A plant that conditions refractory casting nozzles needs a double-end sawing machine. Each alumina-graphite nozzle stands upside down on its rectangular end plate, and two opposite edges of that plate must be trimmed parallel. Trimming them singly means turning and resetting a heavy, brittle piece. One operator loads, clamps, cuts and unloads, on one shift.

Cutting is dry, and the dust is abrasive and conducts electricity. The plant provides extraction with fabric sleeves, a lockable isolator, a fence at the sides and rear, a latching emergency stop with a normally closed contact, and a concrete floor for M12 anchors. It stocks diamond blades 280 x 3 with a 32 bore and a 6.5 pin hole at 31 radius. Electrical equipment follows IEC 60204-1.

We build special machines, 30 of this one a year. We have sheet, bar, welding, machining, grinding and painting shops, and regular suppliers of castings, forgings, mouldings, heat treatment, plating and standard components.

| Need | Target or limit |
|---|---|
| Nozzle | up to 25 kg, 570 tall; bore 60; stem 134 across above the plate |
| Plate | 32 thick, 136 to 170 along the cut |
| Finished width | 160 to 230, adjustable |
| Trim | up to 15 a side, both sides in one clamping, waste falling clear |
| Cut faces | parallel within 0.5 mm |
| Output | 25 an hour |
| Blade rim speed | 30 to 45 m/s |
| Holding force on plate | at least 2 kN; if worked by hand, from at most 100 N |
| Hands to moving teeth, while cutting | at least 120 mm |
| Loading height | at most 500 mm |
| Floor space, all positions | 1650 wide x 1350 deep |
| Mass, empty | at most 260 kg |
| Supply | 380/220 V, three phases and neutral, 50 Hz, at most 12 A |
| Factory cost | 9,000 euros |

The designer's answer:

**Getting two blades past a fat stem**

Twenty-five nozzles an hour leaves 144 s for each. One blade and two passes would mean turning 25 kg and clamping again, and parallelism would then depend on the second clamping. I use two facing heads and carry the nozzle between them.

The first question is whether the spindles lie above or below the plate. At the narrowest finished width, 160, a stem of 134 leaves 13 mm on each side. A blade flange of 9 and a nut of 20 need 29. So the spindles go below, with their axes 61 under the top of the bed. The 76 mm flanges then pass 3 under the bed, and the teeth still reach 47 above a 32 mm plate. This also keeps the bed low, at 445.

The rims run down where the work enters. They press the plate onto the bed and push back against the feed, so the saw cannot snatch the carriage.

**Rails that have to miss the heads**

The carriage needs a wide track under a 570 mm nozzle. Two rails under the bed would need two 90 mm bearing units side by side, 180 in all, but at the 160 setting there are only 103 between the spindles' ends and, lower down, 149 between the blade shrouds. Long rails further out would run through the spindle housings.

I therefore split them: four short 35 mm rails, 390 apart across the machine, two before the heads and two behind. A cross plate rides on each pair, and the bed, 130 x 20, joins the two plates. They stop 23 short of the blades at each end of the 238 mm stroke. At the front the plate waits 22 before the teeth. At the rear a 136 mm plate is 58 past the end of its cut, and one of 170 is 24 past.

For load I take 30 kg and 60 N down from each blade, and round up to 450 N. This lies 230 behind the front bearing line, on a span of 654, and bends the bed by about 0.13 mm. With about 35 kg of carriage, a front bearing unit carries some 235 N. On a rail span of 358 that gives 0.015 mm.

Split rails must line up. Each of the eight supports sits on a welded pad and is pushed against a ledge. All pads and ledges are milled in one setting of the finished frame. The 6061 supports are also bored and faced in one set-up.

**Power, belts and width**

A four-pole motor, at about 1420 rpm, would need a step-up of 1.4 just to reach 30 m/s, and a larger frame for the same power. A two-pole motor at 2840 rpm, through pulleys of 71 and 80, gives 2520 rpm and 37 m/s. Two 2.2 kW motors draw 9.4 A. Two of 3 kW would draw about 12.8 A in proportion, over the limit. Torque at the spindle is 7.4 x 80/71 = 8.3 N m, or 60 N at the rim.

With this bearing spread, motors in line with the spindles would make the machine 1694 wide at the 230 setting, before the motor's shaft and a coupling are counted. I hang them under the heads, with two SPZ belts each. Four hollow M16 x 1.5 screws press each motor plate down to tension the belts, and a bolt through each screw locks it. The motor moves 15 either way.

Each C45 spindle runs in two located 6206 bearings at the nose and one floating at the tail. With about 650 N of belt pull, still to be confirmed at set-up, the tail bearing carries 650 x 352/298 = 770 N, and its preload spring adds 200 N along the axis. Together they count as about 860 N. Against a rating of 19.5 kN that is over 70,000 hours, so dust decides its life, not load. The inner flange has a skirt that runs over a neck on the nose cap with 0.5 clearance, and a lip seal sits behind it. The motors and the relay box are IP65. The starter's box has gaskets but no stated rating, so a dust-tight one must be confirmed or bought before release.

Each head slides on a milled plate. Two tenons guide it and a Tr16 x 4 screw moves it, 4 mm a turn, before four M10 bolts lock it. The gap runs from 143 to 263. Tenon play of up to 0.18 over 190 could skew a blade by 0.27 across its diameter, so the blades are set parallel to the travel before locking.

**Holding by hand**

An air clamp for 2 kN at 6 bar needs a bore of just over 65 mm, plus valve, filter and guarding. The cost aim speaks against that, and against a powered feed too. A Tr20 x 4 screw in a bronze nut does the work. With 100 N at 88 mm and friction of 0.13 in thread and thrust washer, 8.8 N m gives about 2.9 kN. The lead angle's tangent, 0.07, is below the friction, so the screw locks itself.

The 190 mm handwheel also pushes the carriage. A spigot in the bore centres the nozzle between the blades and floats along the bed, so the fixed jaw sets the other direction. The jaw pads are C45 against the grit. A gravity latch holds the carriage at the loading place, and no spring acts on the feed.

**Thirty frames a year**

A cast-iron bed 1250 x 1050 x 30 would weigh 283 kg by itself and need a pattern. I weld S235 channel, 75 x 40 x 5, mitred at the corners, on angle legs. An 8 mm web braces both cross members to the floor. The frame's plates are laser-cut, and its working faces are milled after stress relief.

Blade hoods are 5 mm steel, laser-cut with a rolled rim. Shrouds below lead waste down a 45 degree floor to the extraction. Belt hoods are 2 mm DC01. Spindles, flanges and rings are turned C45, ground where bearings or faces need it. Pulleys and handwheel are cast iron, and the lead-screw nuts are bronze.

I buy rails, linear bearing units, bearings, seals, belts, motors, blades, fasteners, sleeve clamps and electrical devices. One contactor starts both motors, and each has its own overload relay. The emergency stop, thermostats and overload contacts are in series with the coil, so nothing restarts without the green button.

**Building it**

The frame is welded, relieved, milled and painted. Rails and supports follow. Each spindle is assembled in its housing, squared on its slide plate, dowelled and lowered onto the frame. The motor slides in from the rear and is drawn up, then belts and belt hoods go on. The carriage is built with its clamp and bolted to the bearing units. Blades, shrouds and hoods come next, and wiring last.

**Check against the brief**

- Nozzle: met; the bed is worked out for 30 kg, and the spigot suits a 60 bore. At the 160 setting the hoods are 153 apart, which leaves the stem 9.5 a side.
- Plate: met; the jaws take 126 to 201, and 190 can be cut through.
- Finished width: met, 143 to 263.
- Trim: both sides in one clamping, met; 15 a side ends 7.5 short of the hood cheeks. Waste falling clear is to be tested; a piece over 20 wide may lodge and must be lifted out at standstill.
- Parallel within 0.5: to be tested.
- Output: to be tested. At 10 mm/s the longest cut takes 19 s.
- Rim speed: met, 37 m/s. The stocked blades fit the 32 arbor and its 6 mm pin at 31 radius.
- Holding force: met by calculation, 2.9 kN.
- Hands: not met, as nothing yet keeps them on the wheel. Its rim stays 150 from the teeth, or about 130 with fingers round it.
- Loading height: met, 445.
- Floor space: met without the guard, 1474 x 1195 with heads out, jaw open and carriage forward. The room the guard takes when open is still to be checked.
- Mass: to be checked with the guard and the stiffened legs. The estimate without them is 232 kg, which leaves 28 for both.
- Supply: met, 9.4 A.
- IEC 60204-1: to be tested, with earth continuity first. The control circuit runs at 220 V without a transformer, which has to be checked against the standard.
- Cost: not costed; parts and shop hours have to be priced, guard and stiffened legs included, before the design is released. Hand feed, screw clamp, stock sections and bought bearing units serve it.

Some weak spots remain, and those at the blades I cannot accept. The blades are bare toward the work, there is no hand shield, and they coast down without a brake. Loading is safe only at standstill, and the fence does not protect the operator. Before release, and before anyone saws with the machine, it needs an interlocked guard round the blades that stays locked until both stand still, with its front riding on the carriage between nozzle and wheel. The run-down has to be timed against the 144 s. The extraction sleeves must be on, since they also close the shrouds' outlets. A sleeve that is only pushed on could be pulled off by hand and bare the way to the teeth, so a worm-drive clamp holds each one and opens only with a tool. It grips at the outlet's four corners, and each sleeve is tried with a hard pull once it is fitted. The model still lacks the guard. The frame's sideways frequency, estimated at 40 to 52 Hz, takes in the spindles' 42 Hz and the motors' 47 Hz. Unbalance pushes across that direction, but it needs a running test with all six feet shimmed and anchored. Ahead of that, the legs must be stiffened sideways to bring the frequency clear of both speeds; the model doesn't have this yet.

design.py (build123d, millimetres) builds the pieces and their assembly, and ends with product, the parts list, where each made piece names the folder of its shop programs. Its other words: bodies: what moves as one, the first standing still; joins: how the copies of a body hold; joints: a tree, each at 0 in the pose drawn; stops: copies that meet at the end of a range; loops: pins that close a linkage; couples: gears, screws, belts and cables; order: each copy with the way it comes from, and how far; show: about six seconds of the product at work; carries: the load of its use; yearly: how many are made in a year; spec: the ratings, loads, sizes and flows of such a product; drives: what moves each axis; tools: tool points with their payload; harnesses: wires and cables with their ends, holds and runs, cut to length; tolerances: datums, sizes and fits that matter, by piece. Part 1 of 4:

FILE: design.py
"""Double-end saw: two belt-driven diamond blades trim the end plate of a casting nozzle on a hand-fed carriage."""

from functools import cache
from math import asin, cos, degrees, radians, sin, tan

from build123d import *


# Frame
FRAME_W, FRAME_D, FRAME_TOP = 1250, 1050, 310
CHANNEL_H, CHANNEL_W, CHANNEL_T = 75, 40, 5
CHANNEL_Z = FRAME_TOP - CHANNEL_H / 2
CROSS_Y, CROSS_L = 128, FRAME_W - 2 * CHANNEL_W
NOTCH_X, NOTCH_W, NOTCH_D, NOTCH_H, NOTCH_R = 113, 34, 26, 12, 8
GUSSET_X, GUSSET_Y = 90, 60
LEG_W, LEG_T, FOOT_T = 63, 6, 8
LEG_L = FRAME_TOP - CHANNEL_H - FOOT_T
ANCHOR_AT, ANCHOR_D = 36, 13
WEB_W, WEB_T, WEB_ARCH, WEB_R = 200, 8, 150, 20  # it braces both cross members to the floor, so that the heads cannot bounce at spindle speed
PAD_L, PAD_W, PAD_T = 114, 36, 22
LEDGE_W, LEDGE_H = 6, 3  # a milled ledge at the outer end of each pad lines up the rail supports
PAD_TOP = FRAME_TOP + PAD_T
PLATE_T = 12
BED_PLATE_X, BED_PLATE_L, BED_PLATE_W = 142, 388, 304
OPENING_X, OPENING_W, OPENING_R = 250, 184, 16  # way for jack sleeves and belts, whose milled edges guide the head
BRACKET_W, BRACKET_DROP, BRACKET_R, BRACKET_BORE = 50, 55, 19, 24

# Rails and carriage
RAIL_D, RAIL_X, RAIL_Z, RAIL_PROUD = 35, 195, PAD_TOP + 44, 3
INNER_Y, OUTER_Y = 148, 506
SUPPORT_L, SUPPORT_T, SUPPORT_FOOT, SUPPORT_HOLES = 112, 30, 12, 86
TOWER_W, TOWER_H = 58, 77
SLIT_W, SUPPORT_CENTRE = 2, RAIL_Z - PAD_TOP
PINCH_Z, PINCH_SEAT, PINCH_THREAD = 68, 15, 18  # M8 across the slit
RAIL_FIT = 0.02  # g6
RAIL_L = OUTER_Y - INNER_Y + SUPPORT_T + 2 * RAIL_PROUD
BUSH_D, BUSH_L = 52, 70  # ball bush LM35UU
CLIP_D, CLIP_T, CLIP_GROOVE = 55, 2, 2.15  # groove for circlip DIN 472 52 x 2
BLOCK_W, BLOCK_L, BLOCK_KEEL, BLOCK_BEVEL = 90, 80, 64, 12  # housing of the linear bearing unit SC35UU
BLOCK_UP, BLOCK_SIDE, BLOCK_DOWN = 34, 8, 34  # from the rail's axis: top, underside of the wings, underside of the keel
BLOCK_HOLES, BLOCK_THREAD = [(x, y) for x in (-35, 35) for y in (-25, 25)], 18
BUFFER_T = 8  # a rubber ring in each mouth of a bush housing: end buffer, and dust shield for the bush's own seal
BUFFER_Y = BUSH_L / 2 + CLIP_T
PORT_Z, PORT_THREAD, PORT_L = 16, 8, 32  # a grease port leads to a groove round the bush's oil hole
CROSS_PLATE_L, CROSS_PLATE_W, CROSS_PLATE_T = 490, 90, 15
CROSS_PLATE_Z = RAIL_Z + BLOCK_UP
FRONT_Y = -390
REAR_Y = FRONT_Y + INNER_Y + OUTER_Y
FEED_BACK = FRONT_Y + OUTER_Y - SUPPORT_T / 2 - BUFFER_Y - BUFFER_T
FEED_ON = -INNER_Y - SUPPORT_T / 2 - FRONT_Y - BUFFER_Y - BUFFER_T
BED_W, BED_T, BED_L = 130, 20, REAR_Y - FRONT_Y + CROSS_PLATE_W
BED_Y, BED_Z = FRONT_Y - CROSS_PLATE_W / 2, CROSS_PLATE_Z + CROSS_PLATE_T
BED_TOP = BED_Z + BED_T
BED_BOLTS = [(x, 14) for x in (-30, 30)]
LATCH_Y, LATCH_Z, LATCH_T, LATCH_H = -290, 392, 8, 20  # under the bed: it drops in front of a post at the loading position, and is freed by hand
LATCH_LIFT, LATCH_RAMP = 3.5, 20  # degrees: its swing, and the slope on which it rides over the post as the carriage comes back
LATCH_CATCH, LATCH_PLAY, LATCH_LAND = 8, 2, 6  # its tooth: depth below the post's top, gap to the post, flat of the tip
LATCH_TAIL, LATCH_HORN, HORN_W = 130, 60, 12  # from the pivot to the end of the finger tab, and to the horn that rests under the cross plate
FINGER_TAB_L, FINGER_TAB_H, FINGER_ROOM = 40, 12, 28
PIVOT_D, PIVOT_L, PIVOT_THREAD, PIVOT_HEAD = 8, 10, (6, 11), (13, 5.5, 4)  # shoulder screw ISO 7379
PIVOT_X, PIVOT_LUG_W, PIVOT_LUG_R = -22, 32, 10
POST_Y, POST_W, POST_H = -CROSS_Y - CHANNEL_W / 2, 32, 66

# Workpiece and clamp
WORK_Y, WORK_W, WORK_D, WORK_T, WORK_H = -160, 200, 136, 32, 570
WORK_CORNER, WORK_PORT, WORK_PORT_Z = 26, (44, 48, 17), WORK_H - 46
WORK_STEM = [(133.5, WORK_T), (131, WORK_T + 10, 30), (130, 115, 600), (110, 265, 1500), (102, 400, 1500), (102, WORK_H, 4)]  # diameter, height, blend
WORK_BORE, WORK_FLOOR = 60, 25
SPIGOT_D, SPIGOT_LAND, SPIGOT_TIP, SPIGOT_H = WORK_BORE - 0.4, 12, 44, 26  # it centres the bore between the blades, and floats along the guide slot
JAW_W, JAW_H, JAW_T = 126, 32, 24
FIXED_JAW_W, FIXED_JAW_T, FIXED_JAW_HOLES = 120, 30, 50
JAW_PAD_W, JAW_PAD_H, JAW_PAD_T, JAW_PAD_HOLES = 120, 28, 6, 90
JAW_Y = WORK_Y - WORK_D / 2 - JAW_PAD_T - JAW_T / 2
FIXED_JAW_Y = WORK_Y + WORK_D / 2 + JAW_PAD_T + FIXED_JAW_T / 2
GUIDE_W, TONGUE_H, KEEPER_W, KEEPER_T, KEEPER_HOLES = 14, BED_T + 0.3, 36, 5, 12
PAD_THREAD, KEEPER_THREAD, TIP_THREAD = 12, 13, 12  # depths
CLAMP_Z = BED_TOP + JAW_H / 2
LEAD, CLAMP_D, CLAMP_THREAD, CLAMP_L = 4, 20, 94, 180  # Tr20 x 4, ISO 2904; the shoulder behind the thread stops flat on the nut
FLANK_ANGLE, ROOT_PLAY, FLANK_PLAY = 30, 0.25, 0.1
THRUST_D, THRUST_T = 23, 4
TIP_D, TIP_RECESS, TIP_RECESS_D, TIP_PLAY = 12, 8, 20, 0.2  # the screw's tip turns in the sliding jaw and draws it back
TIP_L = THRUST_T + JAW_T - TIP_RECESS + TIP_PLAY
CLAMP_Y = JAW_Y - JAW_T / 2 - THRUST_T
NUT_BLOCK_W, NUT_BLOCK_T, NUT_BLOCK_HOLES = 72, 24, 46
NUT_SEAT = 17 * LEAD
CLAMP_NUT_D, NUT_PRESS, CLAMP_NUT_RIM_D, CLAMP_NUT_RIM = 26, 0.04, 30, 3  # the rim takes the thrust
NUT_BLOCK_Y = CLAMP_Y - NUT_SEAT - NUT_BLOCK_T / 2
FIXED_JAW_DOWELS, NUT_BLOCK_DOWELS = ([(x, 7) for x in (-half, half)] for half in (45, 30))  # they square the clamp and carry its thrust
BED_DOWELS = [(x, at + y) for at, dowels in ((FIXED_JAW_Y, FIXED_JAW_DOWELS), (NUT_BLOCK_Y, NUT_BLOCK_DOWELS)) for x, y in dowels]
JAW_OPEN = NUT_SEAT - CLAMP_NUT_RIM
GUIDE_FROM, GUIDE_TO = JAW_Y - JAW_OPEN - JAW_T, WORK_Y + 20
GUIDE_Y, GUIDE_L, TONGUE_W = (GUIDE_FROM + GUIDE_TO) / 2, GUIDE_TO - GUIDE_FROM, GUIDE_W - 0.15
WHEEL_D, RIM_D, RIM_Z = 190, 14, 38
HUB_D, HUB_L, WHEEL_BORE = 32, 26, 16
SPOKE, SPOKE_R = [(11, 19.5, 19, 16), (87, 42, 13.5, 9.5)], 2.5  # radius, front face, width, depth
WHEEL_SEAT_END, WHEEL_STUD, WHEEL_STUD_L = CLAMP_L + HUB_L - 1, 12, 15
HANDLE_R, HANDLE_SEAT, HANDLE_L, HANDLE_ANGLE, HANDLE_BOSS_D = 81, 46.5, 60, 48, 17
GRIP_D, GRIP_L, GRIP_R = 14, 20, 3
HANDLE_STUD_L, NECK_D, NECK_L, NECK_FLATS = 14, 12, 6, 10
WHEEL_KEY = (5, 5, 18, 3, 2.3)  # DIN 6885: width, height, length, depth in shaft and in hub

# Heads: places along x are those of the right head, from the middle of the machine
HEAD_IN, HEAD_OUT = 30, 30  # blade gap 143 to 263: at its ends the hoods clear the carriage, and the blades the rail pads, by 3
SLIDE_X, SLIDE_L, SLIDE_W = 155, 335, 244
SLIDE_Z = FRAME_TOP + PLATE_T
SLIDE_TOP = SLIDE_Z + PLATE_T
YOKE_END, YOKE_W, BOSS_END, BOSS_W = 543, 116, 559, 44  # the slide plate runs on round the belts, and takes the adjusting screw beyond them
YOKE_BAR, BELT_WAY_L, BELT_WAY_W = 14, 30, 92
LOCK_BOLTS = [(x, y) for x in (245, 429) for y in (-105, 105)]
SLOTS, SLOT_L, SLOT_W = [(x + (HEAD_IN - HEAD_OUT) / 2, y) for x, y in LOCK_BOLTS], HEAD_IN + HEAD_OUT + 10, 11
TENON_X, TENON_W, TENON_H, TENON_SPAN = 300, 10, 3, OPENING_W - 0.1  # two tenons under the slide plate run in the bed plate's opening
JACKS, JACK_L, JACK_D, JACK_PITCH = [(x, y) for x in (300, 427) for y in (-54, 54)], 76, 16, 1.5  # they tension the belts from above
JACK_BORE, JACK_HEAD, JACK_THREAD, DRAW_BOLT_L = 9, 8, 65, 90  # a bolt through each draws the motor plate against its end
CENTRE_H = 50
SPINDLE_Z = SLIDE_TOP + CENTRE_H
HOUSING_X, HOUSING_L, HOUSING_D, HOUSING_BORE = 140, 336, 83, 55
HOUSING_END = HOUSING_X + HOUSING_L
SADDLE_H, NOSE_SADDLE_X, NOSE_SADDLE_L, NOSE_SADDLE_W, NOSE_SADDLE_HOLES = 24, 184, 38, 126, 104
TAIL_SADDLE_X, TAIL_SADDLE_L, TAIL_SADDLE_W, TAIL_SADDLE_H, TAIL_SADDLE_HOLES = 462, 24, 114, 36, 52
SADDLE_DOWEL_Y = 40  # dowels keep the spindle square to the feed
SADDLE_DOWELS = [(NOSE_SADDLE_X, SADDLE_DOWEL_Y), (TAIL_SADDLE_X, -SADDLE_DOWEL_Y)]
SEAT_X, SEAT_Y, SEAT_UP, SEAT_L, SEAT_W, SEAT_HOLES = 180, -28, 43, 64, 20, 44
BEARING_BORE, BEARING_D, BEARING_W = 30, 62, 16  # 6206
WAVE_H, WAVE_PRESS, WAVE_T, WAVES = 3, 0.2, 0.5, 4  # preload spring: fitted height, overlap, strip, waves
CAP_T, CAP_SPIGOT, CAP_GAP, CAP_CIRCLE, CAP_THREAD, SEAL_W = 9, 2.3, 0.3, 72.5, 10, 7
NOSE_SEAL, TAIL_SEAL = (40, 52), (28, 40)  # DIN 3760
HAT_D, HAT_BORE, HAT_L, TAIL_SPIGOT = 58, 50, 13, 7.2  # the tail cap reaches over the locknut, and stops 0.8 short of the floating bearing
NOSE_BEARING_X = HOUSING_X + round(CAP_SPIGOT - CAP_GAP)  # the nose cap stands off the housing, so that it clamps the outer rings
RING_X, RING_W = NOSE_BEARING_X + BEARING_W, 8  # two distance rings, ground as a pair, part the nose bearings
RING_BORE, RING_D, RING_GROOVE_D, RING_GROOVE_W, RING_HOLE_D, RING_HOLES = 53, BEARING_D - 0.1, 58, 4, 3, 4
BEARINGS_X = (NOSE_BEARING_X, RING_X + RING_W, 452)
BAFFLE_X, BAFFLE_L, BAFFLE_T, BAFFLE_D = BEARINGS_X[1] + BEARING_W, 18, 3, HOUSING_BORE - 1
SPACER_X, LOCKNUT_X, LOCKNUT_W = BAFFLE_X + BAFFLE_L, BEARINGS_X[2] + BEARING_W + RING_W, 9  # the nut stands clear of the housing for a hook spanner
SPACER_BORE, SPACER_D, SPACER_L = BEARING_BORE + 0.1, 38, BEARINGS_X[2] - BAFFLE_L - SPACER_X
NIPPLES_X, NIPPLE_SEAT = (RING_X + RING_W / 2, BEARINGS_X[2] - 10), (12, 1)  # between the nose bearings, and beside the tail bearing
BLADE_X, BLADE_D, BLADE_T, KERF, SEGMENTS, ARBOR_D = 102, 280, 2, 3, 20, 32  # saw bore 32
FLANGE_D, INNER_FLANGE_L, OUTER_FLANGE_L = 76, 18, 9
FLANGE_HUB_D, FLANGE_RELIEF_D, FLANGE_RELIEF = 56, 50, 0.8
CAP_NECK_D, CAP_NECK_L, SKIRT_BORE, SKIRT_L = 46, 7, 47, 8  # labyrinth: the inner flange's skirt runs over a neck of the nose cap
TOMMY_D, TOMMY_DEPTH, TOMMY_Z = 6, 7, (OUTER_FLANGE_L + INNER_FLANGE_L) / 2  # a pin spanner holds the spindle for a change of blade
NOSE_X, ARBOR_X, COLLAR_X = 73, BLADE_X - OUTER_FLANGE_L + 4, BLADE_X + BLADE_T + INNER_FLANGE_L
BLADE_THREAD, LOCKNUT_THREAD = (24, 2), (BEARING_BORE, 1.5)
BLADE_NUT_FLATS, BLADE_NUT_L = 41, 20  # a blade passes between the spindle's nose and the bed
DRIVE_PIN_D, DRIVE_PIN_L, DRIVE_PIN_R, PIN_HOLE_D = 6, 16, 31, 6.5  # it carries blade and outer flange round
LOCKNUT_END, NOSE_SEAT_END, TAIL_SEAT_X = LOCKNUT_X + LOCKNUT_W + 2, SPACER_X + 8, SPACER_X + SPACER_L - 8
NOSE_BORE_L, TAIL_BORE_L = BAFFLE_X - HOUSING_X, HOUSING_END - BEARINGS_X[2] + WAVE_H  # the tail bearing floats against a wave spring
RELIEF_W, CENTRE_HOLE = 2, 5  # grinding relief at each shoulder and 60 degree centre in the nose
PULLEY_X, PULLEY_W, PULLEY_BORE, GROOVES = 500, 28, 24, (8, 20)  # two SPZ grooves
SPINDLE_END = PULLEY_X + PULLEY_W - 1
SPINDLE_PITCH_D, MOTOR_PITCH_D, BELT_CENTRES = 80, 71, 196.5  # belt SPZ 630
SPINDLE_KEY_X, FLANGE_KEY_X = PULLEY_X + PULLEY_W / 2, COLLAR_X - 11
SPINDLE_KEY, MOTOR_KEY, FLANGE_KEY = (8, 7, 20, 4, 3.3), (8, 7, 40, 4, 3.3), (6, 6, 12, 3.5, 2.8)
END_WASHER_D, END_WASHER_T, TAIL_THREAD = 36, 7.5, 19
MOTOR_X, MOTOR_H, MOTOR_SHAFT_L, MOTOR_FOOT_T = 474, 90, 50, 10  # IEC 90L, feet up
MOTOR_Z = SPINDLE_Z - BELT_CENTRES
MOTOR_HOLES = [(x, y) for x in (-56, -181) for y in (-70, 70)]
MOTOR_L, MOTOR_R, MOTOR_SHIELD_L, MOTOR_SHIELD_R, COWL_L, COWL_R = 285, 76, 32, 80, 80, 88
MOTOR_FOOT_X, MOTOR_FOOT_L, MOTOR_FINS, MOTOR_LUG_R, MOTOR_LUG_L = -41, 155, 17, 82, 17
MOTOR_BOX, MOTOR_LID, MOTOR_GLAND = (-100, 110, -10), (84, 80, 30), 50  # terminal box
CANOPY_GAP, CANOPY_SKIRT, CANOPY_T = 20, 10, 1.5  # a dish between the blade and the fan's inlet
MOTOR_HUB_L, MOTOR_HUB_D = 20, 48
MOTOR_PLATE_X, MOTOR_PLATE_L, MOTOR_PLATE_W, MOTOR_PLATE_Z = 272, 196, 176, MOTOR_Z + MOTOR_H
ADJUSTER_D, ADJUSTER_Z, ADJUSTER_THREAD = 16, SLIDE_Z + PLATE_T / 2, (16, 100)  # Tr16 x 4, ISO 2904
ADJUSTER_X, ADJUSTER_END = 547, 707
ADJUSTER_L, STEM_D, SQUARE, SQUARE_L = ADJUSTER_END - ADJUSTER_X, 11, 8, 25
TEE_D, TEE_T, TEE_PLAY, TEE_SLOT_L, NECK_WAY = 22, 6, 0.3, 30, STEM_D + 0.4  # the screw's head turns in a T-slot of the slide plate
ADJUSTER_NUT_X, ADJUSTER_NUT_THREAD, ADJUSTER_RIM_D, ADJUSTER_RIM = ADJUSTER_X + 11 * LEAD, 24, 28, 10
ADJUSTER_NUT_SEAT, ADJUSTER_WAY = FRAME_W / 2 - ADJUSTER_NUT_X, ADJUSTER_D + 1
ADJUSTER_NUT_L = ADJUSTER_NUT_SEAT + PLATE_T + ADJUSTER_RIM
NUT_CLIP, NUT_GROOVE = (22.9, 29, 1.2), 1.6  # circlip DIN 471 24 x 1.2

# Hoods
HOOD_X, HOOD_W, HOOD_R, HOOD_T, CHEEK_T = 98, 26, 158, 5, 5
HOOD_FROM, HOOD_TO = -10, 127  # degrees, from the rear over the top
THROAT_FROM, THROAT_R, THROAT_ROOM = -75, 10, 6  # the waste end of the plate passes under the cheek
THROAT_TO, THROAT_TOP = WORK_Y + WORK_D / 2 + FEED_ON + THROAT_ROOM, BED_TOP + WORK_T + THROAT_ROOM - SPINDLE_Z
CHEEK_X = HOOD_X + HOOD_W
HOOD_TAB_W, HOOD_TAB_L, STAY_W, STAY_END_W, STAY_T = 46, 90, 28, 16, 4
HOOD_TAB_HOLES = [(SEAT_X + x - CHEEK_X, SEAT_Y) for x in (-SEAT_HOLES / 2, SEAT_HOLES / 2)]
HOOD_FOOT_Y, HOOD_FOOT_W, HOOD_FOOT_L, HOOD_SHIM = 66, 52, 66, (7, 13, 1)  # behind the housing, shimmed to the slide plate
HOOD_FOOT_Z = HOOD_SHIM[2] - CENTRE_H
HOOD_FOOT_ROOT = HOOD_FOOT_Z + 3 * CHEEK_T
HOOD_FOOT_BOLTS = [(178, HOOD_FOOT_Y + HOOD_FOOT_W / 2 + y) for y in (-14, 14)]
HOOD_FOOT_HOLES = [(x - CHEEK_X, y) for x, y in HOOD_FOOT_BOLTS]
HOOD_HOLE_D = 7  # for M6, coarse series
SHEET_T = 2
SHROUD_W, SHROUD_Z, SHROUD_LIP = 248, FRAME_TOP - 4, 24  # it closes the lower part of each blade in, 5 from the teeth and 3 from the frame
CHUTE_ANGLE, CHUTE_L, CHUTE_W = 45, 220, SLIDE_X - CHEEK_T - HOOD_X  # its floor leads offcuts and dust down to the rear
OUTLET_H, OUTLET_L = 134, 40  # spigot for the extraction's sleeve
SLEEVE_BAND, SLEEVE_CASE = (9, 0.7), (12, 15, 12)  # the sleeve's clamp opens only with a tool: width and thickness; height, length and width of its worm's case
SHROUD_TAB_W, SHROUD_BOLTS, SHROUD_THREAD, SHROUD_ROOM = 124, 100, 13, 4  # it hangs from the end of the slide plate, in a notch of the bed plate
BELT_HOOD_X, BELT_HOOD_L, BELT_HOOD_R, BELT_HOOD_DROP = 450, 93, 49, 70
BELT_HOOD_FLARE = 12  # degrees
BELT_HOOD_STEP, BELT_HOOD_RELIEF, TOE_R, SKIRT_R = SLIDE_X + SLIDE_L - BELT_HOOD_X, (3, 6), 8, 20
BELT_HOOD_FOOT, BELT_HOOD_BOLTS = 86, [(472, y) for y in (-75, 75)]
TAKE_UP = 15  # the motor moves so far up and down inside its guards, which hang from the slide plate
LOW_HOOD_X, LOW_HOOD_Z, LOW_HOOD_R = 472, MOTOR_Z - 5, 55
LOW_HOOD_L, LOW_HOOD_H, HOOD_GAP = YOKE_END - LOW_HOOD_X, SLIDE_Z - LOW_HOOD_Z, 1
LOW_END_T, LOW_END_TOP, LOW_END_HOLES = 3, SLIDE_TOP + 4, 72
BACK_X, BACK_FOOT, BACK_BOLTS, SHAFT_WAY = MOTOR_X + 2, 21, [(489, y) for y in (-35, 35)], PULLEY_BORE + 6
HOOD_THREADS = BELT_HOOD_BOLTS + BACK_BOLTS + [(x, s * y) for s in (-1, 1) for x, y in HOOD_FOOT_BOLTS]  # one slide plate serves both hands
BOND_HOLES, FRAME_BOND_X = [(455, y) for y in (-77, 77)], 560  # earth bond from each motor plate to the rear cross member

# Starter: places are from the middle of the lower rear edge of its box
SEALING_T, SEALED_T = 1, 0.8  # rubber washers, free and squeezed
BASE_WASHER, BOX_GAP = (10, 16, 2), 1.5  # rubber washers behind the box, and the gap to which they are squeezed
BOX_AT = Vector(573, -FRAME_D / 2 - BOX_GAP, FRAME_TOP - 160)
BOX_W, BOX_H, BOX_D, BOX_BASE, BOX_WALL, BOX_LIP, GASKET_T = 100, 156, 87, 26, 2.5, 7, 0.7
COVER_FACE, COVER_R = 5, 4  # the cover's front panel, and the blend round it
COVER_SCREW_Y, ENTRY_Y, GLANDS_X, GROMMETS_X = -33, -14, (-27, 0, 27), (-19, 19)
COVER_BOSS_D, COVER_THREAD = 9, 9
BUTTON_X, BUTTON_Z, BUTTON_TRAVEL = 19.5, 128, 3
SWITCH_L, SWITCH_POLES = 45, 10  # one-piece switch: its depth behind the bezel, and the two terminals in its end
PLUG_AT = Pos(31, -64, BOX_H - 3.2) * Rot(7.6, 0, 0)
ROW_Z, DEVICE_Y, CONTACTOR_X, TERMINALS_X = 76, -5, 22.5, (-8.1, -2.7)  # one row, with room for the wires above and below it
CONTACTOR, RELAY, TERMINAL = (45, 58, 57), (45, 68, 65), (5.2, 60, 36)  # width, height, depth
TERMINAL_ENTRIES = [(0, -19), (0, -29)]  # both in the bottom of a terminal block, the second also in its top
POLES, CONTROLS = [(x, -19) for x in (-12, 0, 12)], [(x, -45) for x in (-17, 17)]  # wire entries in the top and the bottom of each
DIN_RAIL_L, DIN_RAIL_T, DIN_RAIL_HOLES = 90, 1, (-30, 0, 30)
RAIL_SCREWS, EARTH_STUDS = [(x, ROW_Z) for x in DIN_RAIL_HOLES[1:]], [(x, 141) for x in (-37, 37)]
BOX_SCREWS = [(-22, 118), (22, 118), (13, 24)]  # two into the front member and one into the leg, each with a large washer on the wall
BOX_HOLES = EARTH_STUDS + BOX_SCREWS + RAIL_SCREWS
ON_MEMBER, ON_LEG = BOX_HOLES[:4], BOX_HOLES[4:]
FUSE, FUSE_Z, FUSE_PAD, FUSE_FLOOR = (36, 12, 16), 138, 8, 2  # holder: width, height, depth; on a pad of the base
BOX_SPACER = (5.3, 10, BOX_GAP + BOX_WALL)  # passes through the wall, so that each screw clamps metal only
BRIDGE_L, BRIDGE_H, BRIDGE_T, BRIDGE_SPAN, BRIDGE_Z = 40, 10, 4, 8, CHANNEL_Z + 5  # for cable ties, inside the channels
SIDE_TIES_Y, REAR_TIES_X = range(-403, 90, 122), range(520, 170, -115)
LUG_X, LUG_W, LUG_H, LUG_DROP, LUG_HOLE = 522, 36, 30, 20, 7  # under the front member: it takes a pull on the motor cable
CABLE_D, LOOP_CABLE_D, SUPPLY_CABLE_D = 9.5, 6.9, 8.8  # 6, 2 and 5 cores of 1.5 mm2
P_CLIP_T, P_CLIP_W, P_CLIP_REACH = 1.2, 10, 12

# Relay box, behind the rear cross member: places are as in the starter
RELAY_BOX_W, RELAY_BOX_H, RELAY_BOX_D, RELAY_BOX_BASE = 150, 160, 90, 75
RELAY_BOX_X, RELAY_BOX_Z, RELAY_PLATE_W, RELAY_PLATE_Y = -30, 132, 80, CROSS_Y + CHANNEL_W + CHANNEL_T
RELAY_RAIL_L, RELAYS_X, RELAY_TERMINALS_X = 130, (-36, 36), (-2.7, 2.7)  # a finger reaches the terminals between the relays
RELAY_BOX_SCREWS, RELAY_RAIL_SCREWS = [(0, 20), (0, 140)], [(x, ROW_Z) for x in DIN_RAIL_HOLES[::2]]
RELAY_ENTRIES = [(-1, -22, 136), (-1, -54, 22), (1, -54, 22)]  # side, depth, height: from the starter, to the right and to the left motor
LID_SCREWS, LID_THREAD = [(s * (RELAY_BOX_W / 2 - 8), z) for s in (-1, 1) for z in (8, RELAY_BOX_H - 8)], 12

# Metric fasteners
PITCH = {4: 0.7, 5: 0.8, 6: 1, 8: 1.25, 10: 1.5, 12: 1.75, 16: 2}
UNDERCUT = {8: 6.2, 12: 9.4, 30: 27.7}  # relief at the end of a thread
CLEAR = {4: 4.5, 5: 5.5, 6: 6.6, 8: 9, 10: 11, 12: 13.5}
HEXAGON = {6: (10, 4, 5.2), 8: (13, 5.3, 6.8), 10: (16, 6.4, 8.4), 12: (18, 7.5, 10.8), 16: (24, 10, 8)}  # flats, head, nut (M16: thin)
SOCKET = {5: (8.5, 4), 6: (10, 5), 8: (13, 6), 10: (16, 8)}  # head, key
WASHER = {5: (5.3, 15, 1.2), 6: (6.4, 18, 1.6), 8: (8.4, 16, 1.6), 10: (10.5, 20, 2), 12: (13, 24, 2.5)}
LOCK_WASHER = {5: (5.3, 10, 0.6), 6: (6.4, 11, 0.7), 8: (8.7, 13.5, 2.5)}
COUNTERBORE = {8: (14, 9), 10: (18, 11)}  # diameter, depth
COUNTERSINK = 2.24  # times the thread, ISO 10642
LEAD_IN = 0.5  # chamfer in the mouth of a bore
DOWEL_D, DOWEL_L, DOWEL_DEPTH = 6, 20, 13  # ISO 2338 m6, half of it in each piece
DOWEL_HOLE = DOWEL_D - 0.02  # reamed under size, so that the pins are a press fit

UP = (Align.CENTER, Align.CENTER, Align.MIN)
DOWN = (Align.CENTER, Align.CENTER, Align.MAX)
FROM_END = (Align.MIN, Align.CENTER, Align.MIN)
CUT = Mode.SUBTRACT


# ---------------------------------------------------------------- Sketches and features


def outline(points, plane=Plane.XY):
    """A closed outline; a third number rounds that corner."""
    with BuildSketch(plane) as shape:
        Polygon(*[p[:2] for p in points], align=None)
        for u, v, radius in [p for p in points if len(p) == 3]:
            fillet(shape.vertices().sort_by_distance((u, v, 0))[0], radius)
    return shape.sketch


def both_sides(half):
    """The corners of a symmetric outline, from those of its right half."""
    return half + [(-p[0], *p[1:]) for p in reversed(half)]


def pair(spacing):
    return -spacing / 2, spacing / 2


def polar(radius, angle):
    return radius * cos(radians(angle)), radius * sin(radians(angle))


def turn(profile, mode=Mode.ADD):
    """Revolves corners (diameter, z) about Z."""
    revolve(outline([(p[0] / 2, *p[1:]) for p in profile], Plane.XZ), Axis.Z, mode=mode)


def chamfered(d, start, end, edge):
    """Corners of a cylinder with both ends chamfered; a negative edge widens the mouths of a bore."""
    corners = [(d - 2 * edge, start), (d, start + abs(edge)), (d, end - abs(edge)), (d - 2 * edge, end)]
    return corners if edge else corners[1:3]


def tube(bore, outside, length, edge=0.0, z=0.0, lead=0.0):
    """A ring on Z with its outer edges broken, and lead-ins to its bore."""
    turn([*chamfered(outside, z, z + length, edge), *reversed(chamfered(bore, z, z + length, -lead))])


def lead_in(piece, d, axis, mouths=(0, -1)):
    """Chamfers the mouths of the bore of that diameter."""
    rims = piece.edges().filter_by(GeomType.CIRCLE).filter_by(lambda edge: abs(edge.radius - d / 2) < 0.001).group_by(axis)
    chamfer([edge for mouth in mouths for edge in rims[mouth]], LEAD_IN)


def holes(places, d):
    with Locations(*places):
        Hole(d / 2)


def blind_holes(places, way, corners):
    """Holes with walls of these corners (diameter, depth), which end in the drill's point."""
    last_d, floor = corners[-1]
    profile = [(0, 0), *[(d / 2, depth) for d, depth in corners], (0, floor + 0.3 * last_d)]
    for place in places:
        mouth = Plane(place, z_dir=way)
        revolve(outline(profile, Plane(place, mouth.x_dir, -mouth.y_dir)), Axis(place, way), mode=CUT)


def tapped(places, d, depth, way=(0, 0, -1), drilled=0):
    """Blind tapped holes, drilled at least three pitches deeper than the thread."""
    core = d - PITCH[d]
    blind_holes(places, way, [(d, 0), (d, depth), (core, depth), (core, max(drilled, depth + 3 * PITCH[d]))])


def dowel_holes(points):
    """Blind reamed holes in a sole on z = 0."""
    blind_holes([(x, y, 0) for x, y in points], (0, 0, 1), [(DOWEL_HOLE, 0), (DOWEL_HOLE, DOWEL_DEPTH)])


def hexagon(flats, z):
    with BuildSketch(Plane.XY.offset(z)) as shape:
        RegularPolygon(flats / 2, 6, major_radius=False)
    return shape.sketch


def hex_body(flats, height):
    """A hexagon on z = 0 with its corners chamfered."""
    extrude(hexagon(flats, 0), height)
    over, rise = 1.2 * flats, 0.08 * flats
    turn([(0, 0), (flats - 0.2, 0), (over, rise), (over, height - rise), (flats - 0.2, height), (0, height)], Mode.INTERSECT)


def shank(d, length, edge=0.6):
    return [(0, -length), (d - 2 * edge, -length), (d, edge - length)]


def key_outline(key, shaft_d, z):
    """A round-ended key on the floor of its seat, on the +X side of the shaft."""
    with BuildSketch(Plane.YZ.offset(shaft_d / 2 - key[3])) as shape:
        with Locations((0, z)):
            SlotOverall(key[2], key[0], rotation=90)
    return shape.sketch


def keyway(key, bore, length):
    Box(bore / 2 + key[4], key[0], length, align=FROM_END, mode=CUT)


def groove_width(depth):
    """Of a trapezoidal thread, so far under its pitch line."""
    return LEAD / 2 + FLANK_PLAY - 2 * depth * tan(radians(FLANK_ANGLE / 2))


def trapezoid_thread(d, first, turns, inside=False):
    """Cuts a right-hand 30 degree thread along Z, from lead number first on; a nut's groove lies half a lead further."""
    pitch_r, z = d / 2 - LEAD / 4, LEAD / 2 * inside
    depths = LEAD / 4 + ROOT_PLAY, -LEAD / 4 - 0.3
    root, mouth = (pitch_r + (depth if inside else -depth) for depth in depths)
    narrow, wide = (groove_width(depth) / 2 for depth in depths)
    with BuildPart() as groove:
        with BuildLine():
            Helix(LEAD, LEAD, pitch_r, center=(0, 0, z))
        sweep(outline([(root, z - narrow), (mouth, z - wide), (mouth, z + wide), (root, z + narrow)], Plane.XZ), is_frenet=True)
    for odd in (0, 1):
        with Locations(*[(0, 0, k * LEAD) for k in range(first + odd, first + turns, 2)]):
            add(groove.part, mode=CUT)


def strip(plane, thickness, crown_r, flare, drop, foot=None):
    """The section of a sheet hood: a crown, two legs flared by an angle, and feet whose undersides lie at the drop."""
    shoulder = polar(crown_r, flare)
    low = -drop + thickness / 2 * bool(foot)
    heel = (shoulder[0] + (shoulder[1] - low) * tan(radians(flare)), low)
    with BuildSketch(plane) as shape:
        with BuildLine():
            CenterArc((0, 0), crown_r, flare, 180 - 2 * flare)
            for s in (-1, 1):
                leg = [(s * u, v) for u, v in (shoulder, heel)]
                FilletPolyline(*leg, (s * foot, low), radius=1.5 * thickness) if foot else Line(*leg)
        trace(line_width=thickness)
    return shape.sketch


def arch(radius, flare, drop):
    """The outline of a hood's end."""
    shoulder = polar(radius, flare)
    heel = (shoulder[0] + (shoulder[1] + drop) * tan(radians(flare)), -drop)
    with BuildSketch() as shape:
        with BuildLine():
            CenterArc((0, 0), radius, flare, 180 - 2 * flare)
            Polyline(*both_sides([shoulder, heel]))
        make_face()
    return shape.sketch


# ---------------------------------------------------------------- Frame


def channel(length, mitred=False):
    """Channel along X with the back of its web on y = 0."""
    top, end = CHANNEL_H / 2, length / 2
    half = [(0, top), (CHANNEL_W, top), (CHANNEL_W, top - CHANNEL_T), (CHANNEL_T, top - CHANNEL_T)]
    extrude(outline(half + [(u, -v) for u, v in reversed(half)], Plane.YZ), end, both=True)
    if mitred:
        extrude(outline(both_sides([(end, 0), (end - CHANNEL_W, CHANNEL_W)])), top, both=True, mode=Mode.INTERSECT)


@cache
def make_front_member():
    with BuildPart() as piece:
        channel(FRAME_W, mitred=True)
        # M5 for the starter and its earth screws
        holes([Pos(BOX_AT.X + x, 0, BOX_AT.Z + z - CHANNEL_Z) * Rot(90, 0, 0) for x, z in ON_MEMBER], 5)
    return piece.part


@cache
def make_rear_member():
    with BuildPart() as piece:
        channel(FRAME_W, mitred=True)
    return piece.part


@cache
def make_side_member():
    with BuildPart() as piece:
        channel(FRAME_D, mitred=True)
    return piece.part


@cache
def make_front_cross_member():
    with BuildPart() as piece:
        channel(CROSS_L)
        with BuildSketch(Plane.XY.offset(CHANNEL_H / 2)):
            with Locations((NOTCH_X, 0)):
                RectangleRounded(NOTCH_W, 2 * NOTCH_D, NOTCH_R)
        extrude(amount=-NOTCH_H, mode=CUT)
    return piece.part


@cache
def make_rear_cross_member():
    with BuildPart() as piece:
        channel(CROSS_L)
        holes([Pos(x, 0, 0) * Rot(90, 0, 0) for x in pair(2 * FRAME_BOND_X)], 5)  # M5 for the earth bonds
    return piece.part


@cache
def make_gusset():
    with BuildPart() as piece:
        extrude(outline([(0, 0), (GUSSET_X, 0), (0, GUSSET_Y)]), CHANNEL_T / 2, both=True)
    return piece.part


@cache
def make_leg():
    with BuildPart() as piece:
        extrude(outline([(0, 0), (LEG_W, 0), (LEG_W, LEG_T), (LEG_T, LEG_T), (LEG_T, LEG_W), (0, LEG_W)]), LEG_L)
    return piece.part


@cache
def make_starter_leg():
    with BuildPart() as piece:
        add(make_leg())
        # M5 for the starter
        holes([Pos(0, FRAME_W / 2 - BOX_AT.X - x, BOX_AT.Z + z - FOOT_T) * Rot(0, 90, 0) for x, z in ON_LEG], 5)
    return piece.part


@cache
def make_centre_web():
    """Between the webs of the cross members, on two feet"""
    inner = WEB_W / 2 - LEG_W
    half = [(inner, WEB_ARCH, WEB_R), (inner, FOOT_T), (WEB_W / 2, FOOT_T), (CROSS_Y, FRAME_TOP - CHANNEL_H), (CROSS_Y, FRAME_TOP - CHANNEL_T)]
    with BuildPart() as piece:
        extrude(outline(both_sides(half)), WEB_T / 2, both=True)
    return piece.part


@cache
def make_foot():
    with BuildPart() as piece:
        extrude(outline([(0, 0), (LEG_W, 0), (LEG_W, LEG_W, 3), (0, LEG_W)]), FOOT_T)
        holes([(ANCHOR_AT, ANCHOR_AT)], ANCHOR_D)
    return piece.part


@cache
def make_rail_pad():
    with BuildPart() as piece:
        Box(PAD_L, PAD_W, PAD_T, align=UP)
        with Locations((SUPPORT_L / 2, 0)):
            Box(LEDGE_W, PAD_W, PAD_T + LEDGE_H, align=FROM_END)
        holes([(x, 0) for x in pair(SUPPORT_HOLES)], 10)
    return piece.part


def bed_plate_outline(stock=0):
    """A fork that opens outward, with stock on the edges of its opening; its inner end is notched for the shroud."""
    step, root, edge = RAIL_X + SUPPORT_L / 2 + 2 * LEDGE_W - BED_PLATE_X, OPENING_X - BED_PLATE_X + stock, OPENING_W / 2 - stock
    notch, side = SLIDE_X + HEAD_OUT + SHROUD_ROOM - BED_PLATE_X, SHROUD_TAB_W / 2 + SHROUD_ROOM
    half = [(notch, side, SHROUD_ROOM), (0, side, 2),
            (0, CROSS_Y), (step, CROSS_Y, 2), (step, BED_PLATE_W / 2, 2), (BED_PLATE_L, BED_PLATE_W / 2, 2), (BED_PLATE_L, edge), (root, edge, OPENING_R)]
    return outline(half + [(p[0], -p[1], *p[2:]) for p in reversed(half)])


@cache
def make_bed_plate():
    with BuildPart() as piece:
        extrude(bed_plate_outline(), PLATE_T)
        holes([(x - BED_PLATE_X, y) for x, y in LOCK_BOLTS], 10)
    return piece.part


@cache
def make_screw_bracket():
    with BuildPart() as piece:
        extrude(outline(both_sides([(BRACKET_W / 2, -BRACKET_DROP, 2), (BRACKET_W / 2, BRACKET_R, BRACKET_R)])), PLATE_T)
        Hole(BRACKET_BORE / 2)
        lead_in(piece, BRACKET_BORE, Axis.Z, [-1])
    return piece.part


@cache
def make_latch_post():
    """On the front cross member, under the bed"""
    with BuildPart() as piece:
        extrude(outline(both_sides([(POST_W / 2, 0), (POST_W / 2, POST_H, 4)])), LATCH_T / 2, both=True)
    return piece.part


@cache
def make_relay_plate():
    """Across the flanges of the rear cross member, with four M5 for the relay box"""
    with BuildPart() as piece:
        extrude(outline(both_sides([(RELAY_PLATE_W / 2, 0, 4), (RELAY_PLATE_W / 2, FRAME_TOP - RELAY_BOX_Z)])), -CHANNEL_T)
        holes(RELAY_BOX_SCREWS + RELAY_RAIL_SCREWS, 5)
    return piece.part


@cache
def make_tie_bridge():
    half = [(BRIDGE_SPAN / 2, BRIDGE_H - BRIDGE_T, 2), (BRIDGE_SPAN / 2, 0), (BRIDGE_L / 2, 0), (BRIDGE_L / 2, BRIDGE_H, BRIDGE_T)]
    with BuildPart() as piece:
        extrude(outline(both_sides(half)), BRIDGE_T / 2, both=True)
    return piece.part


@cache
def make_cable_lug():
    with BuildPart() as piece:
        extrude(outline(both_sides([(LUG_W / 2, LUG_DROP - LUG_H, 4), (LUG_W / 2, LUG_DROP)])), -CHANNEL_T)
        holes([(LUG_HOLE, 0)], 5)
    return piece.part


# ---------------------------------------------------------------- Rails and carriage


@cache
def make_rail_support():
    half = [(SUPPORT_L / 2, 0), (SUPPORT_L / 2, SUPPORT_FOOT), (TOWER_W / 2, SUPPORT_FOOT), (TOWER_W / 2, TOWER_H)]
    with BuildPart() as piece:
        extrude(outline(both_sides(half), Plane.XZ), SUPPORT_T / 2, both=True)
        holes([Pos(0, 0, SUPPORT_CENTRE) * Rot(90, 0, 0)], RAIL_D)
        lead_in(piece, RAIL_D, Axis.Y)
        holes([(x, 0) for x in pair(SUPPORT_HOLES)], CLEAR[10])
        with Locations((0, 0, SUPPORT_CENTRE)):
            Box(SLIT_W, SUPPORT_T, TOWER_H, align=UP, mode=CUT)
        # Pinch screw across the slit
        with Locations(Pos(-TOWER_W / 2, 0, PINCH_Z) * Rot(0, 90, 0)):
            Cylinder(CLEAR[8] / 2, TOWER_W / 2, align=UP, mode=CUT)
            Cylinder(COUNTERBORE[8][0] / 2, TOWER_W / 2 - PINCH_SEAT, align=UP, mode=CUT)
        tapped([(0, 0, PINCH_Z)], 8, PINCH_THREAD, (1, 0, 0))
    return piece.part


@cache
def make_rail():
    with BuildPart() as piece:
        Cylinder((RAIL_D - RAIL_FIT) / 2, RAIL_L)
        chamfer(piece.edges().filter_by(GeomType.CIRCLE), 1.5)
    return piece.part


@cache
def make_bush_housing():
    half = [(BLOCK_KEEL / 2 - BLOCK_BEVEL, -BLOCK_DOWN), (BLOCK_KEEL / 2, BLOCK_BEVEL - BLOCK_DOWN), (BLOCK_KEEL / 2, -BLOCK_SIDE),
            (BLOCK_W / 2, -BLOCK_SIDE), (BLOCK_W / 2, BLOCK_UP)]
    with BuildPart() as piece:
        extrude(outline(both_sides(half), Plane.XZ), BLOCK_L / 2, both=True)
        holes([Rot(90, 0, 0)], BUSH_D)
        lead_in(piece, BUSH_D, Axis.Y)
        # Grooves for the circlips and, between them, for the grease
        with Locations(*[Pos(0, y, 0) * Rot(90, 0, 0) for y in (*pair(BUSH_L + CLIP_GROOVE), 0)]):
            Cylinder(CLIP_D / 2, CLIP_GROOVE, mode=CUT)
        tapped([(-BLOCK_W / 2, 0, PORT_Z)], 6, PORT_THREAD, (1, 0, 0), PORT_L)
        tapped([(x, y, BLOCK_UP) for x, y in BLOCK_HOLES], 8, BLOCK_THREAD)
    return piece.part


@cache
def make_buffer_ring():
    with BuildPart() as piece:
        tube(RAIL_D + 0.4, BUSH_D, BUFFER_T)
    return piece.part


@cache
def make_rear_cross_plate():
    with BuildPart() as piece:
        Box(CROSS_PLATE_L, CROSS_PLATE_W, CROSS_PLATE_T, align=UP)
        holes([(rail + x, y) for rail in (-RAIL_X, RAIL_X) for x, y in BLOCK_HOLES], CLEAR[8])
    return piece.part


@cache
def make_front_cross_plate():
    with BuildPart() as piece:
        add(make_rear_cross_plate())
        holes([(x, y - CROSS_PLATE_W / 2) for x, y in BED_BOLTS], 10)
    return piece.part


@cache
def make_carriage_bed():
    with BuildPart() as piece:
        Box(BED_W, BED_L, BED_T, align=(Align.CENTER, Align.MIN, Align.MIN))
        holes(BED_BOLTS, CLEAR[10])
        holes([(x, NUT_BLOCK_Y - BED_Y) for x in pair(NUT_BLOCK_HOLES)], 8)
        holes([(x, FIXED_JAW_Y - BED_Y) for x in pair(FIXED_JAW_HOLES)], 10)
        holes([(x, y - BED_Y) for x, y in BED_DOWELS], DOWEL_HOLE)
        # Guide slot under the clamp screw and the work
        with BuildSketch():
            with Locations((0, GUIDE_Y - BED_Y)):
                SlotOverall(GUIDE_L, GUIDE_W, rotation=90)
        extrude(amount=BED_T, mode=CUT)
    return piece.part


@cache
def make_latch_lug():
    """Under the bed, with the latch's pivot at the origin"""
    with BuildPart() as piece:
        extrude(outline(both_sides([(PIVOT_LUG_R, -PIVOT_LUG_R, 6), (PIVOT_LUG_W / 2, BED_Z - LATCH_Z)])), -PLATE_T)
        Hole(PIVOT_THREAD[0] / 2)
    return piece.part


@cache
def make_latch():
    """Its long arm falls by its weight, and a push on the carriage draws the tooth in. One horn rests under the cross plate, the other meets the bed."""
    edge, rest = LATCH_H / 2, CROSS_PLATE_Z - LATCH_Z
    reach, tip = POST_Y - LATCH_T / 2 - LATCH_PLAY + FEED_BACK - LATCH_Y, FRAME_TOP + POST_H - LATCH_CATCH - LATCH_Z
    top, tab = (BED_Z - LATCH_Z - reach * sin(radians(LATCH_LIFT))) / cos(radians(LATCH_LIFT)), rest - FINGER_ROOM
    tooth = [(reach - LATCH_LAND + (tip + edge) / tan(radians(LATCH_RAMP)), -edge), (reach - LATCH_LAND, tip), (reach, tip)]
    horns = [(reach, top), (reach - HORN_W, top, 2), (reach - HORN_W, edge, 4), (-LATCH_HORN, edge, 4), (-LATCH_HORN, rest, 2), (-LATCH_HORN - HORN_W, rest, 2)]
    finger_tab = [(FINGER_TAB_L - LATCH_TAIL, tab, 8), (-LATCH_TAIL, tab, 4), (-LATCH_TAIL, tab - FINGER_TAB_H, 4),
                  (-LATCH_HORN - HORN_W, tab - FINGER_TAB_H, 8), (-LATCH_HORN, -edge, 8)]
    with BuildPart() as piece:
        extrude(outline(tooth + horns + finger_tab), LATCH_T)
        Hole(PIVOT_D / 2)
    return piece.part


# ---------------------------------------------------------------- Clamp


@cache
def make_fixed_jaw():
    # Behind the workpiece
    with BuildPart() as piece:
        Box(FIXED_JAW_W, FIXED_JAW_T, JAW_H, align=UP)
        with Locations(*[(x, 0, JAW_H) for x in pair(FIXED_JAW_HOLES)]):
            CounterBoreHole(CLEAR[10] / 2, COUNTERBORE[10][0] / 2, COUNTERBORE[10][1])
        tapped([(x, -FIXED_JAW_T / 2, JAW_H / 2) for x in pair(JAW_PAD_HOLES)], 5, PAD_THREAD, (0, 1, 0))
        dowel_holes(FIXED_JAW_DOWELS)
    return piece.part


@cache
def make_sliding_jaw():
    with BuildPart() as piece:
        Box(JAW_W, JAW_T, JAW_H, align=UP)
        Box(TONGUE_W, JAW_T, TONGUE_H, align=DOWN)
        with Locations(Pos(0, JAW_T / 2, JAW_H / 2) * Rot(-90, 0, 0)):
            CounterBoreHole(TIP_D / 2, TIP_RECESS_D / 2, TIP_RECESS)
        tapped([(x, JAW_T / 2, JAW_H / 2) for x in pair(JAW_PAD_HOLES)], 5, PAD_THREAD, (0, -1, 0))
        tapped([(0, y, -TONGUE_H) for y in pair(KEEPER_HOLES)], 6, KEEPER_THREAD, (0, 0, 1))
    return piece.part


@cache
def make_jaw_pad():
    with BuildPart() as piece:
        with BuildSketch():
            RectangleRounded(JAW_PAD_W, JAW_PAD_H, 2)
        extrude(amount=-JAW_PAD_T)
        with Locations(*[(x, 0) for x in pair(JAW_PAD_HOLES)]):
            CounterSinkHole(CLEAR[5] / 2, COUNTERSINK * 5 / 2, counter_sink_angle=90)
    return piece.part


@cache
def make_jaw_keeper():
    with BuildPart() as piece:
        with BuildSketch():
            RectangleRounded(KEEPER_W, JAW_T + 8, 2)
        extrude(amount=KEEPER_T)
        holes([(0, y) for y in pair(KEEPER_HOLES)], CLEAR[6])
    return piece.part


@cache
def make_centring_spigot():
    """One for each bore of nozzle"""
    with BuildPart() as piece:
        turn([*shank(TONGUE_W, TONGUE_H), (TONGUE_W, 0), (SPIGOT_D, 0), (SPIGOT_D, SPIGOT_LAND), (SPIGOT_TIP, SPIGOT_H), (0, SPIGOT_H)])
        tapped([(0, 0, -TONGUE_H)], 6, TIP_THREAD, (0, 0, 1))
    return piece.part


@cache
def make_nut_block():
    with BuildPart() as piece:
        Box(NUT_BLOCK_W, NUT_BLOCK_T, JAW_H, align=UP)
        holes([Pos(0, 0, JAW_H / 2) * Rot(90, 0, 0)], CLAMP_NUT_D)
        lead_in(piece, CLAMP_NUT_D, Axis.Y, [-1])
        with Locations(*[(x, 0, JAW_H) for x in pair(NUT_BLOCK_HOLES)]):
            CounterBoreHole(CLEAR[8] / 2, COUNTERBORE[8][0] / 2, COUNTERBORE[8][1])
        dowel_holes(NUT_BLOCK_DOWELS)
    return piece.part


@cache
def make_clamp_nut():
    seat, bore, end = CLAMP_NUT_D + NUT_PRESS, CLAMP_D - LEAD, NUT_BLOCK_T - LEAD_IN
    with BuildPart() as piece:
        turn([(bore, -CLAMP_NUT_RIM), (CLAMP_NUT_RIM_D, -CLAMP_NUT_RIM), (CLAMP_NUT_RIM_D, 0), (seat, 0), (seat, end - 1.5), (seat - 1, end), (bore, end)])
        trapezoid_thread(CLAMP_D, -2, 8, inside=True)
    return piece.part

@cache
def make_clamp_screw():
    tip, root, seat, neck = TIP_D - 0.1, CLAMP_D - LEAD - 1, WHEEL_BORE - 0.03, UNDERCUT[WHEEL_STUD]
    seat_end, end = WHEEL_SEAT_END, WHEEL_SEAT_END + WHEEL_STUD_L
    with BuildPart() as piece:
        turn([(0, -TIP_L), (tip - 1, -TIP_L), (tip, 0.5 - TIP_L), (tip, 0), (CLAMP_D - 2, 0), (CLAMP_D, 1), (CLAMP_D, CLAMP_THREAD), (0, CLAMP_THREAD)])
        trapezoid_thread(CLAMP_D, -1, CLAMP_THREAD // LEAD + 2)
        # Thread relief, shoulder, handwheel seat and threaded end
        turn([(0, CLAMP_THREAD), (root, CLAMP_THREAD), (root, CLAMP_THREAD + 2 * LEAD), (CLAMP_D, CLAMP_THREAD + 2 * LEAD), (CLAMP_D, CLAMP_L),
              (seat, CLAMP_L), (seat, seat_end - 0.5), (seat - 1, seat_end),
              (neck, seat_end), (neck, seat_end + 3), (WHEEL_STUD, seat_end + 3), (WHEEL_STUD, end - 1), (WHEEL_STUD - 2, end), (0, end)])
        extrude(key_outline(WHEEL_KEY, WHEEL_BORE, CLAMP_L + HUB_L / 2), WHEEL_KEY[1], mode=CUT)
        tapped([(0, 0, -TIP_L)], 6, TIP_THREAD, (0, 0, 1))
    return piece.part


@cache
def make_thrust_washer():
    with BuildPart() as piece:
        tube(TIP_D, THRUST_D, THRUST_T, 0.3, lead=0.3)
    return piece.part


@cache
def handwheel_casting(stock=0):
    """Dished, with draft from the middle of the rim, and stock on both ends of the hub and on the handle's boss."""
    rim_r, boss_h = (WHEEL_D - RIM_D) / 2, HANDLE_SEAT - RIM_Z
    with BuildPart() as spoke:
        for r, front, wide, deep in SPOKE:
            with BuildSketch(Plane.YZ.offset(r)) as section:
                with Locations((0, front - deep / 2)):
                    Trapezoid(wide, deep, 80, rotation=180)
                fillet(section.vertices(), SPOKE_R)
        loft()
    with BuildPart() as star:
        turn([(0, 0), (HUB_D - 2, 0), (HUB_D, HUB_L, 1.5), (0, HUB_L)])
        with PolarLocations(0, 3, 60):
            add(spoke.part)
        fillet(star.edges().filter_by(GeomType.BSPLINE).filter_by(lambda edge: (edge @ 0.5).cross(Vector(0, 0, 1)).length < HUB_D), 3)
    with BuildPart() as piece:
        add(star.part, rotation=(0, 0, 60))
        with BuildSketch(Plane.XZ.rotated((0, 0, 60))):
            with BuildLine():
                for crown in pair(RIM_D - 1):
                    ThreePointArc((rim_r - RIM_D / 2, RIM_Z), (rim_r, RIM_Z + crown), (rim_r + RIM_D / 2, RIM_Z))
            make_face()
        revolve(axis=Axis.Z)
        with BuildSketch(Plane.XY.offset(RIM_Z)) as boss:
            with Locations((HANDLE_R, 0)):
                Circle(HANDLE_BOSS_D / 2)
        for height in (boss_h + stock, -boss_h):
            extrude(boss.sketch, height, taper=3)
        if stock:
            turn([(0, -stock), (HUB_D - 2.2, -stock), (HUB_D - 2, 0), (0, 0)])
            turn([(0, HUB_L), (HUB_D - 4, HUB_L), (HUB_D - 5, HUB_L + stock), (0, HUB_L + stock)])
    return piece.part


@cache
def make_handwheel():
    with BuildPart() as piece:
        add(handwheel_casting())
        holes([(HANDLE_R, 0)], 8)
        turn([(0, 0), *chamfered(WHEEL_BORE, 0, HUB_L, -LEAD_IN), (0, HUB_L)], CUT)
        keyway(WHEEL_KEY, WHEEL_BORE, HUB_L)
    return piece.part


@cache
def make_handle():
    with BuildPart() as piece:
        stud = [*shank(8, HANDLE_STUD_L, 1), (8, -2 * PITCH[8]), (UNDERCUT[8], -2 * PITCH[8]), (UNDERCUT[8], 0)]
        turn([*stud, (NECK_D, 0), (NECK_D, NECK_L), (GRIP_D, HANDLE_L - GRIP_L), (GRIP_D, HANDLE_L, GRIP_R), (0, HANDLE_L)])
        # Spanner flats
        with Locations(*[(x, 0) for x in pair(NECK_FLATS + NECK_D)]):
            Box(NECK_D, NECK_D, NECK_L, align=UP, mode=CUT)
    return piece.part


@cache
def make_nozzle():
    """The workpiece: a submerged entry nozzle, upside down on its plate."""
    with BuildPart() as piece:
        with BuildSketch():
            RectangleRounded(WORK_W, WORK_D, WORK_CORNER)
        extrude(amount=WORK_T)
        fillet(piece.edges().group_by(Axis.Z)[-1], 1)
        turn([(0, WORK_T), *WORK_STEM, (0, WORK_H)])
        Cylinder(WORK_BORE / 2, WORK_H - WORK_FLOOR, align=UP, mode=CUT)
        with BuildSketch(Plane.XZ):
            with Locations((0, WORK_PORT_Z)):
                RectangleRounded(*WORK_PORT)
        extrude(amount=WORK_D, both=True, mode=CUT)
    return piece.part


# ---------------------------------------------------------------- Head slides


def slide_outline():
    """The plate with its yoke, through which both strands of the belts pass."""
    yoke, boss = YOKE_END - SLIDE_X, BOSS_END - SLIDE_X
    half = [(0, SLIDE_W / 2, 2), (SLIDE_L, SLIDE_W / 2, 2), (SLIDE_L, YOKE_W / 2, 2), (yoke, YOKE_W / 2, 2), (yoke, BOSS_W / 2), (boss, BOSS_W / 2, 2)]
    with BuildSketch() as shape:
        add(outline([(p[0], -p[1], *p[2:]) for p in half] + half[::-1]))
        with Locations((yoke - YOKE_BAR - BELT_WAY_L / 2, 0)):
            RectangleRounded(BELT_WAY_L, BELT_WAY_W, 3, mode=CUT)
    return shape.sketch
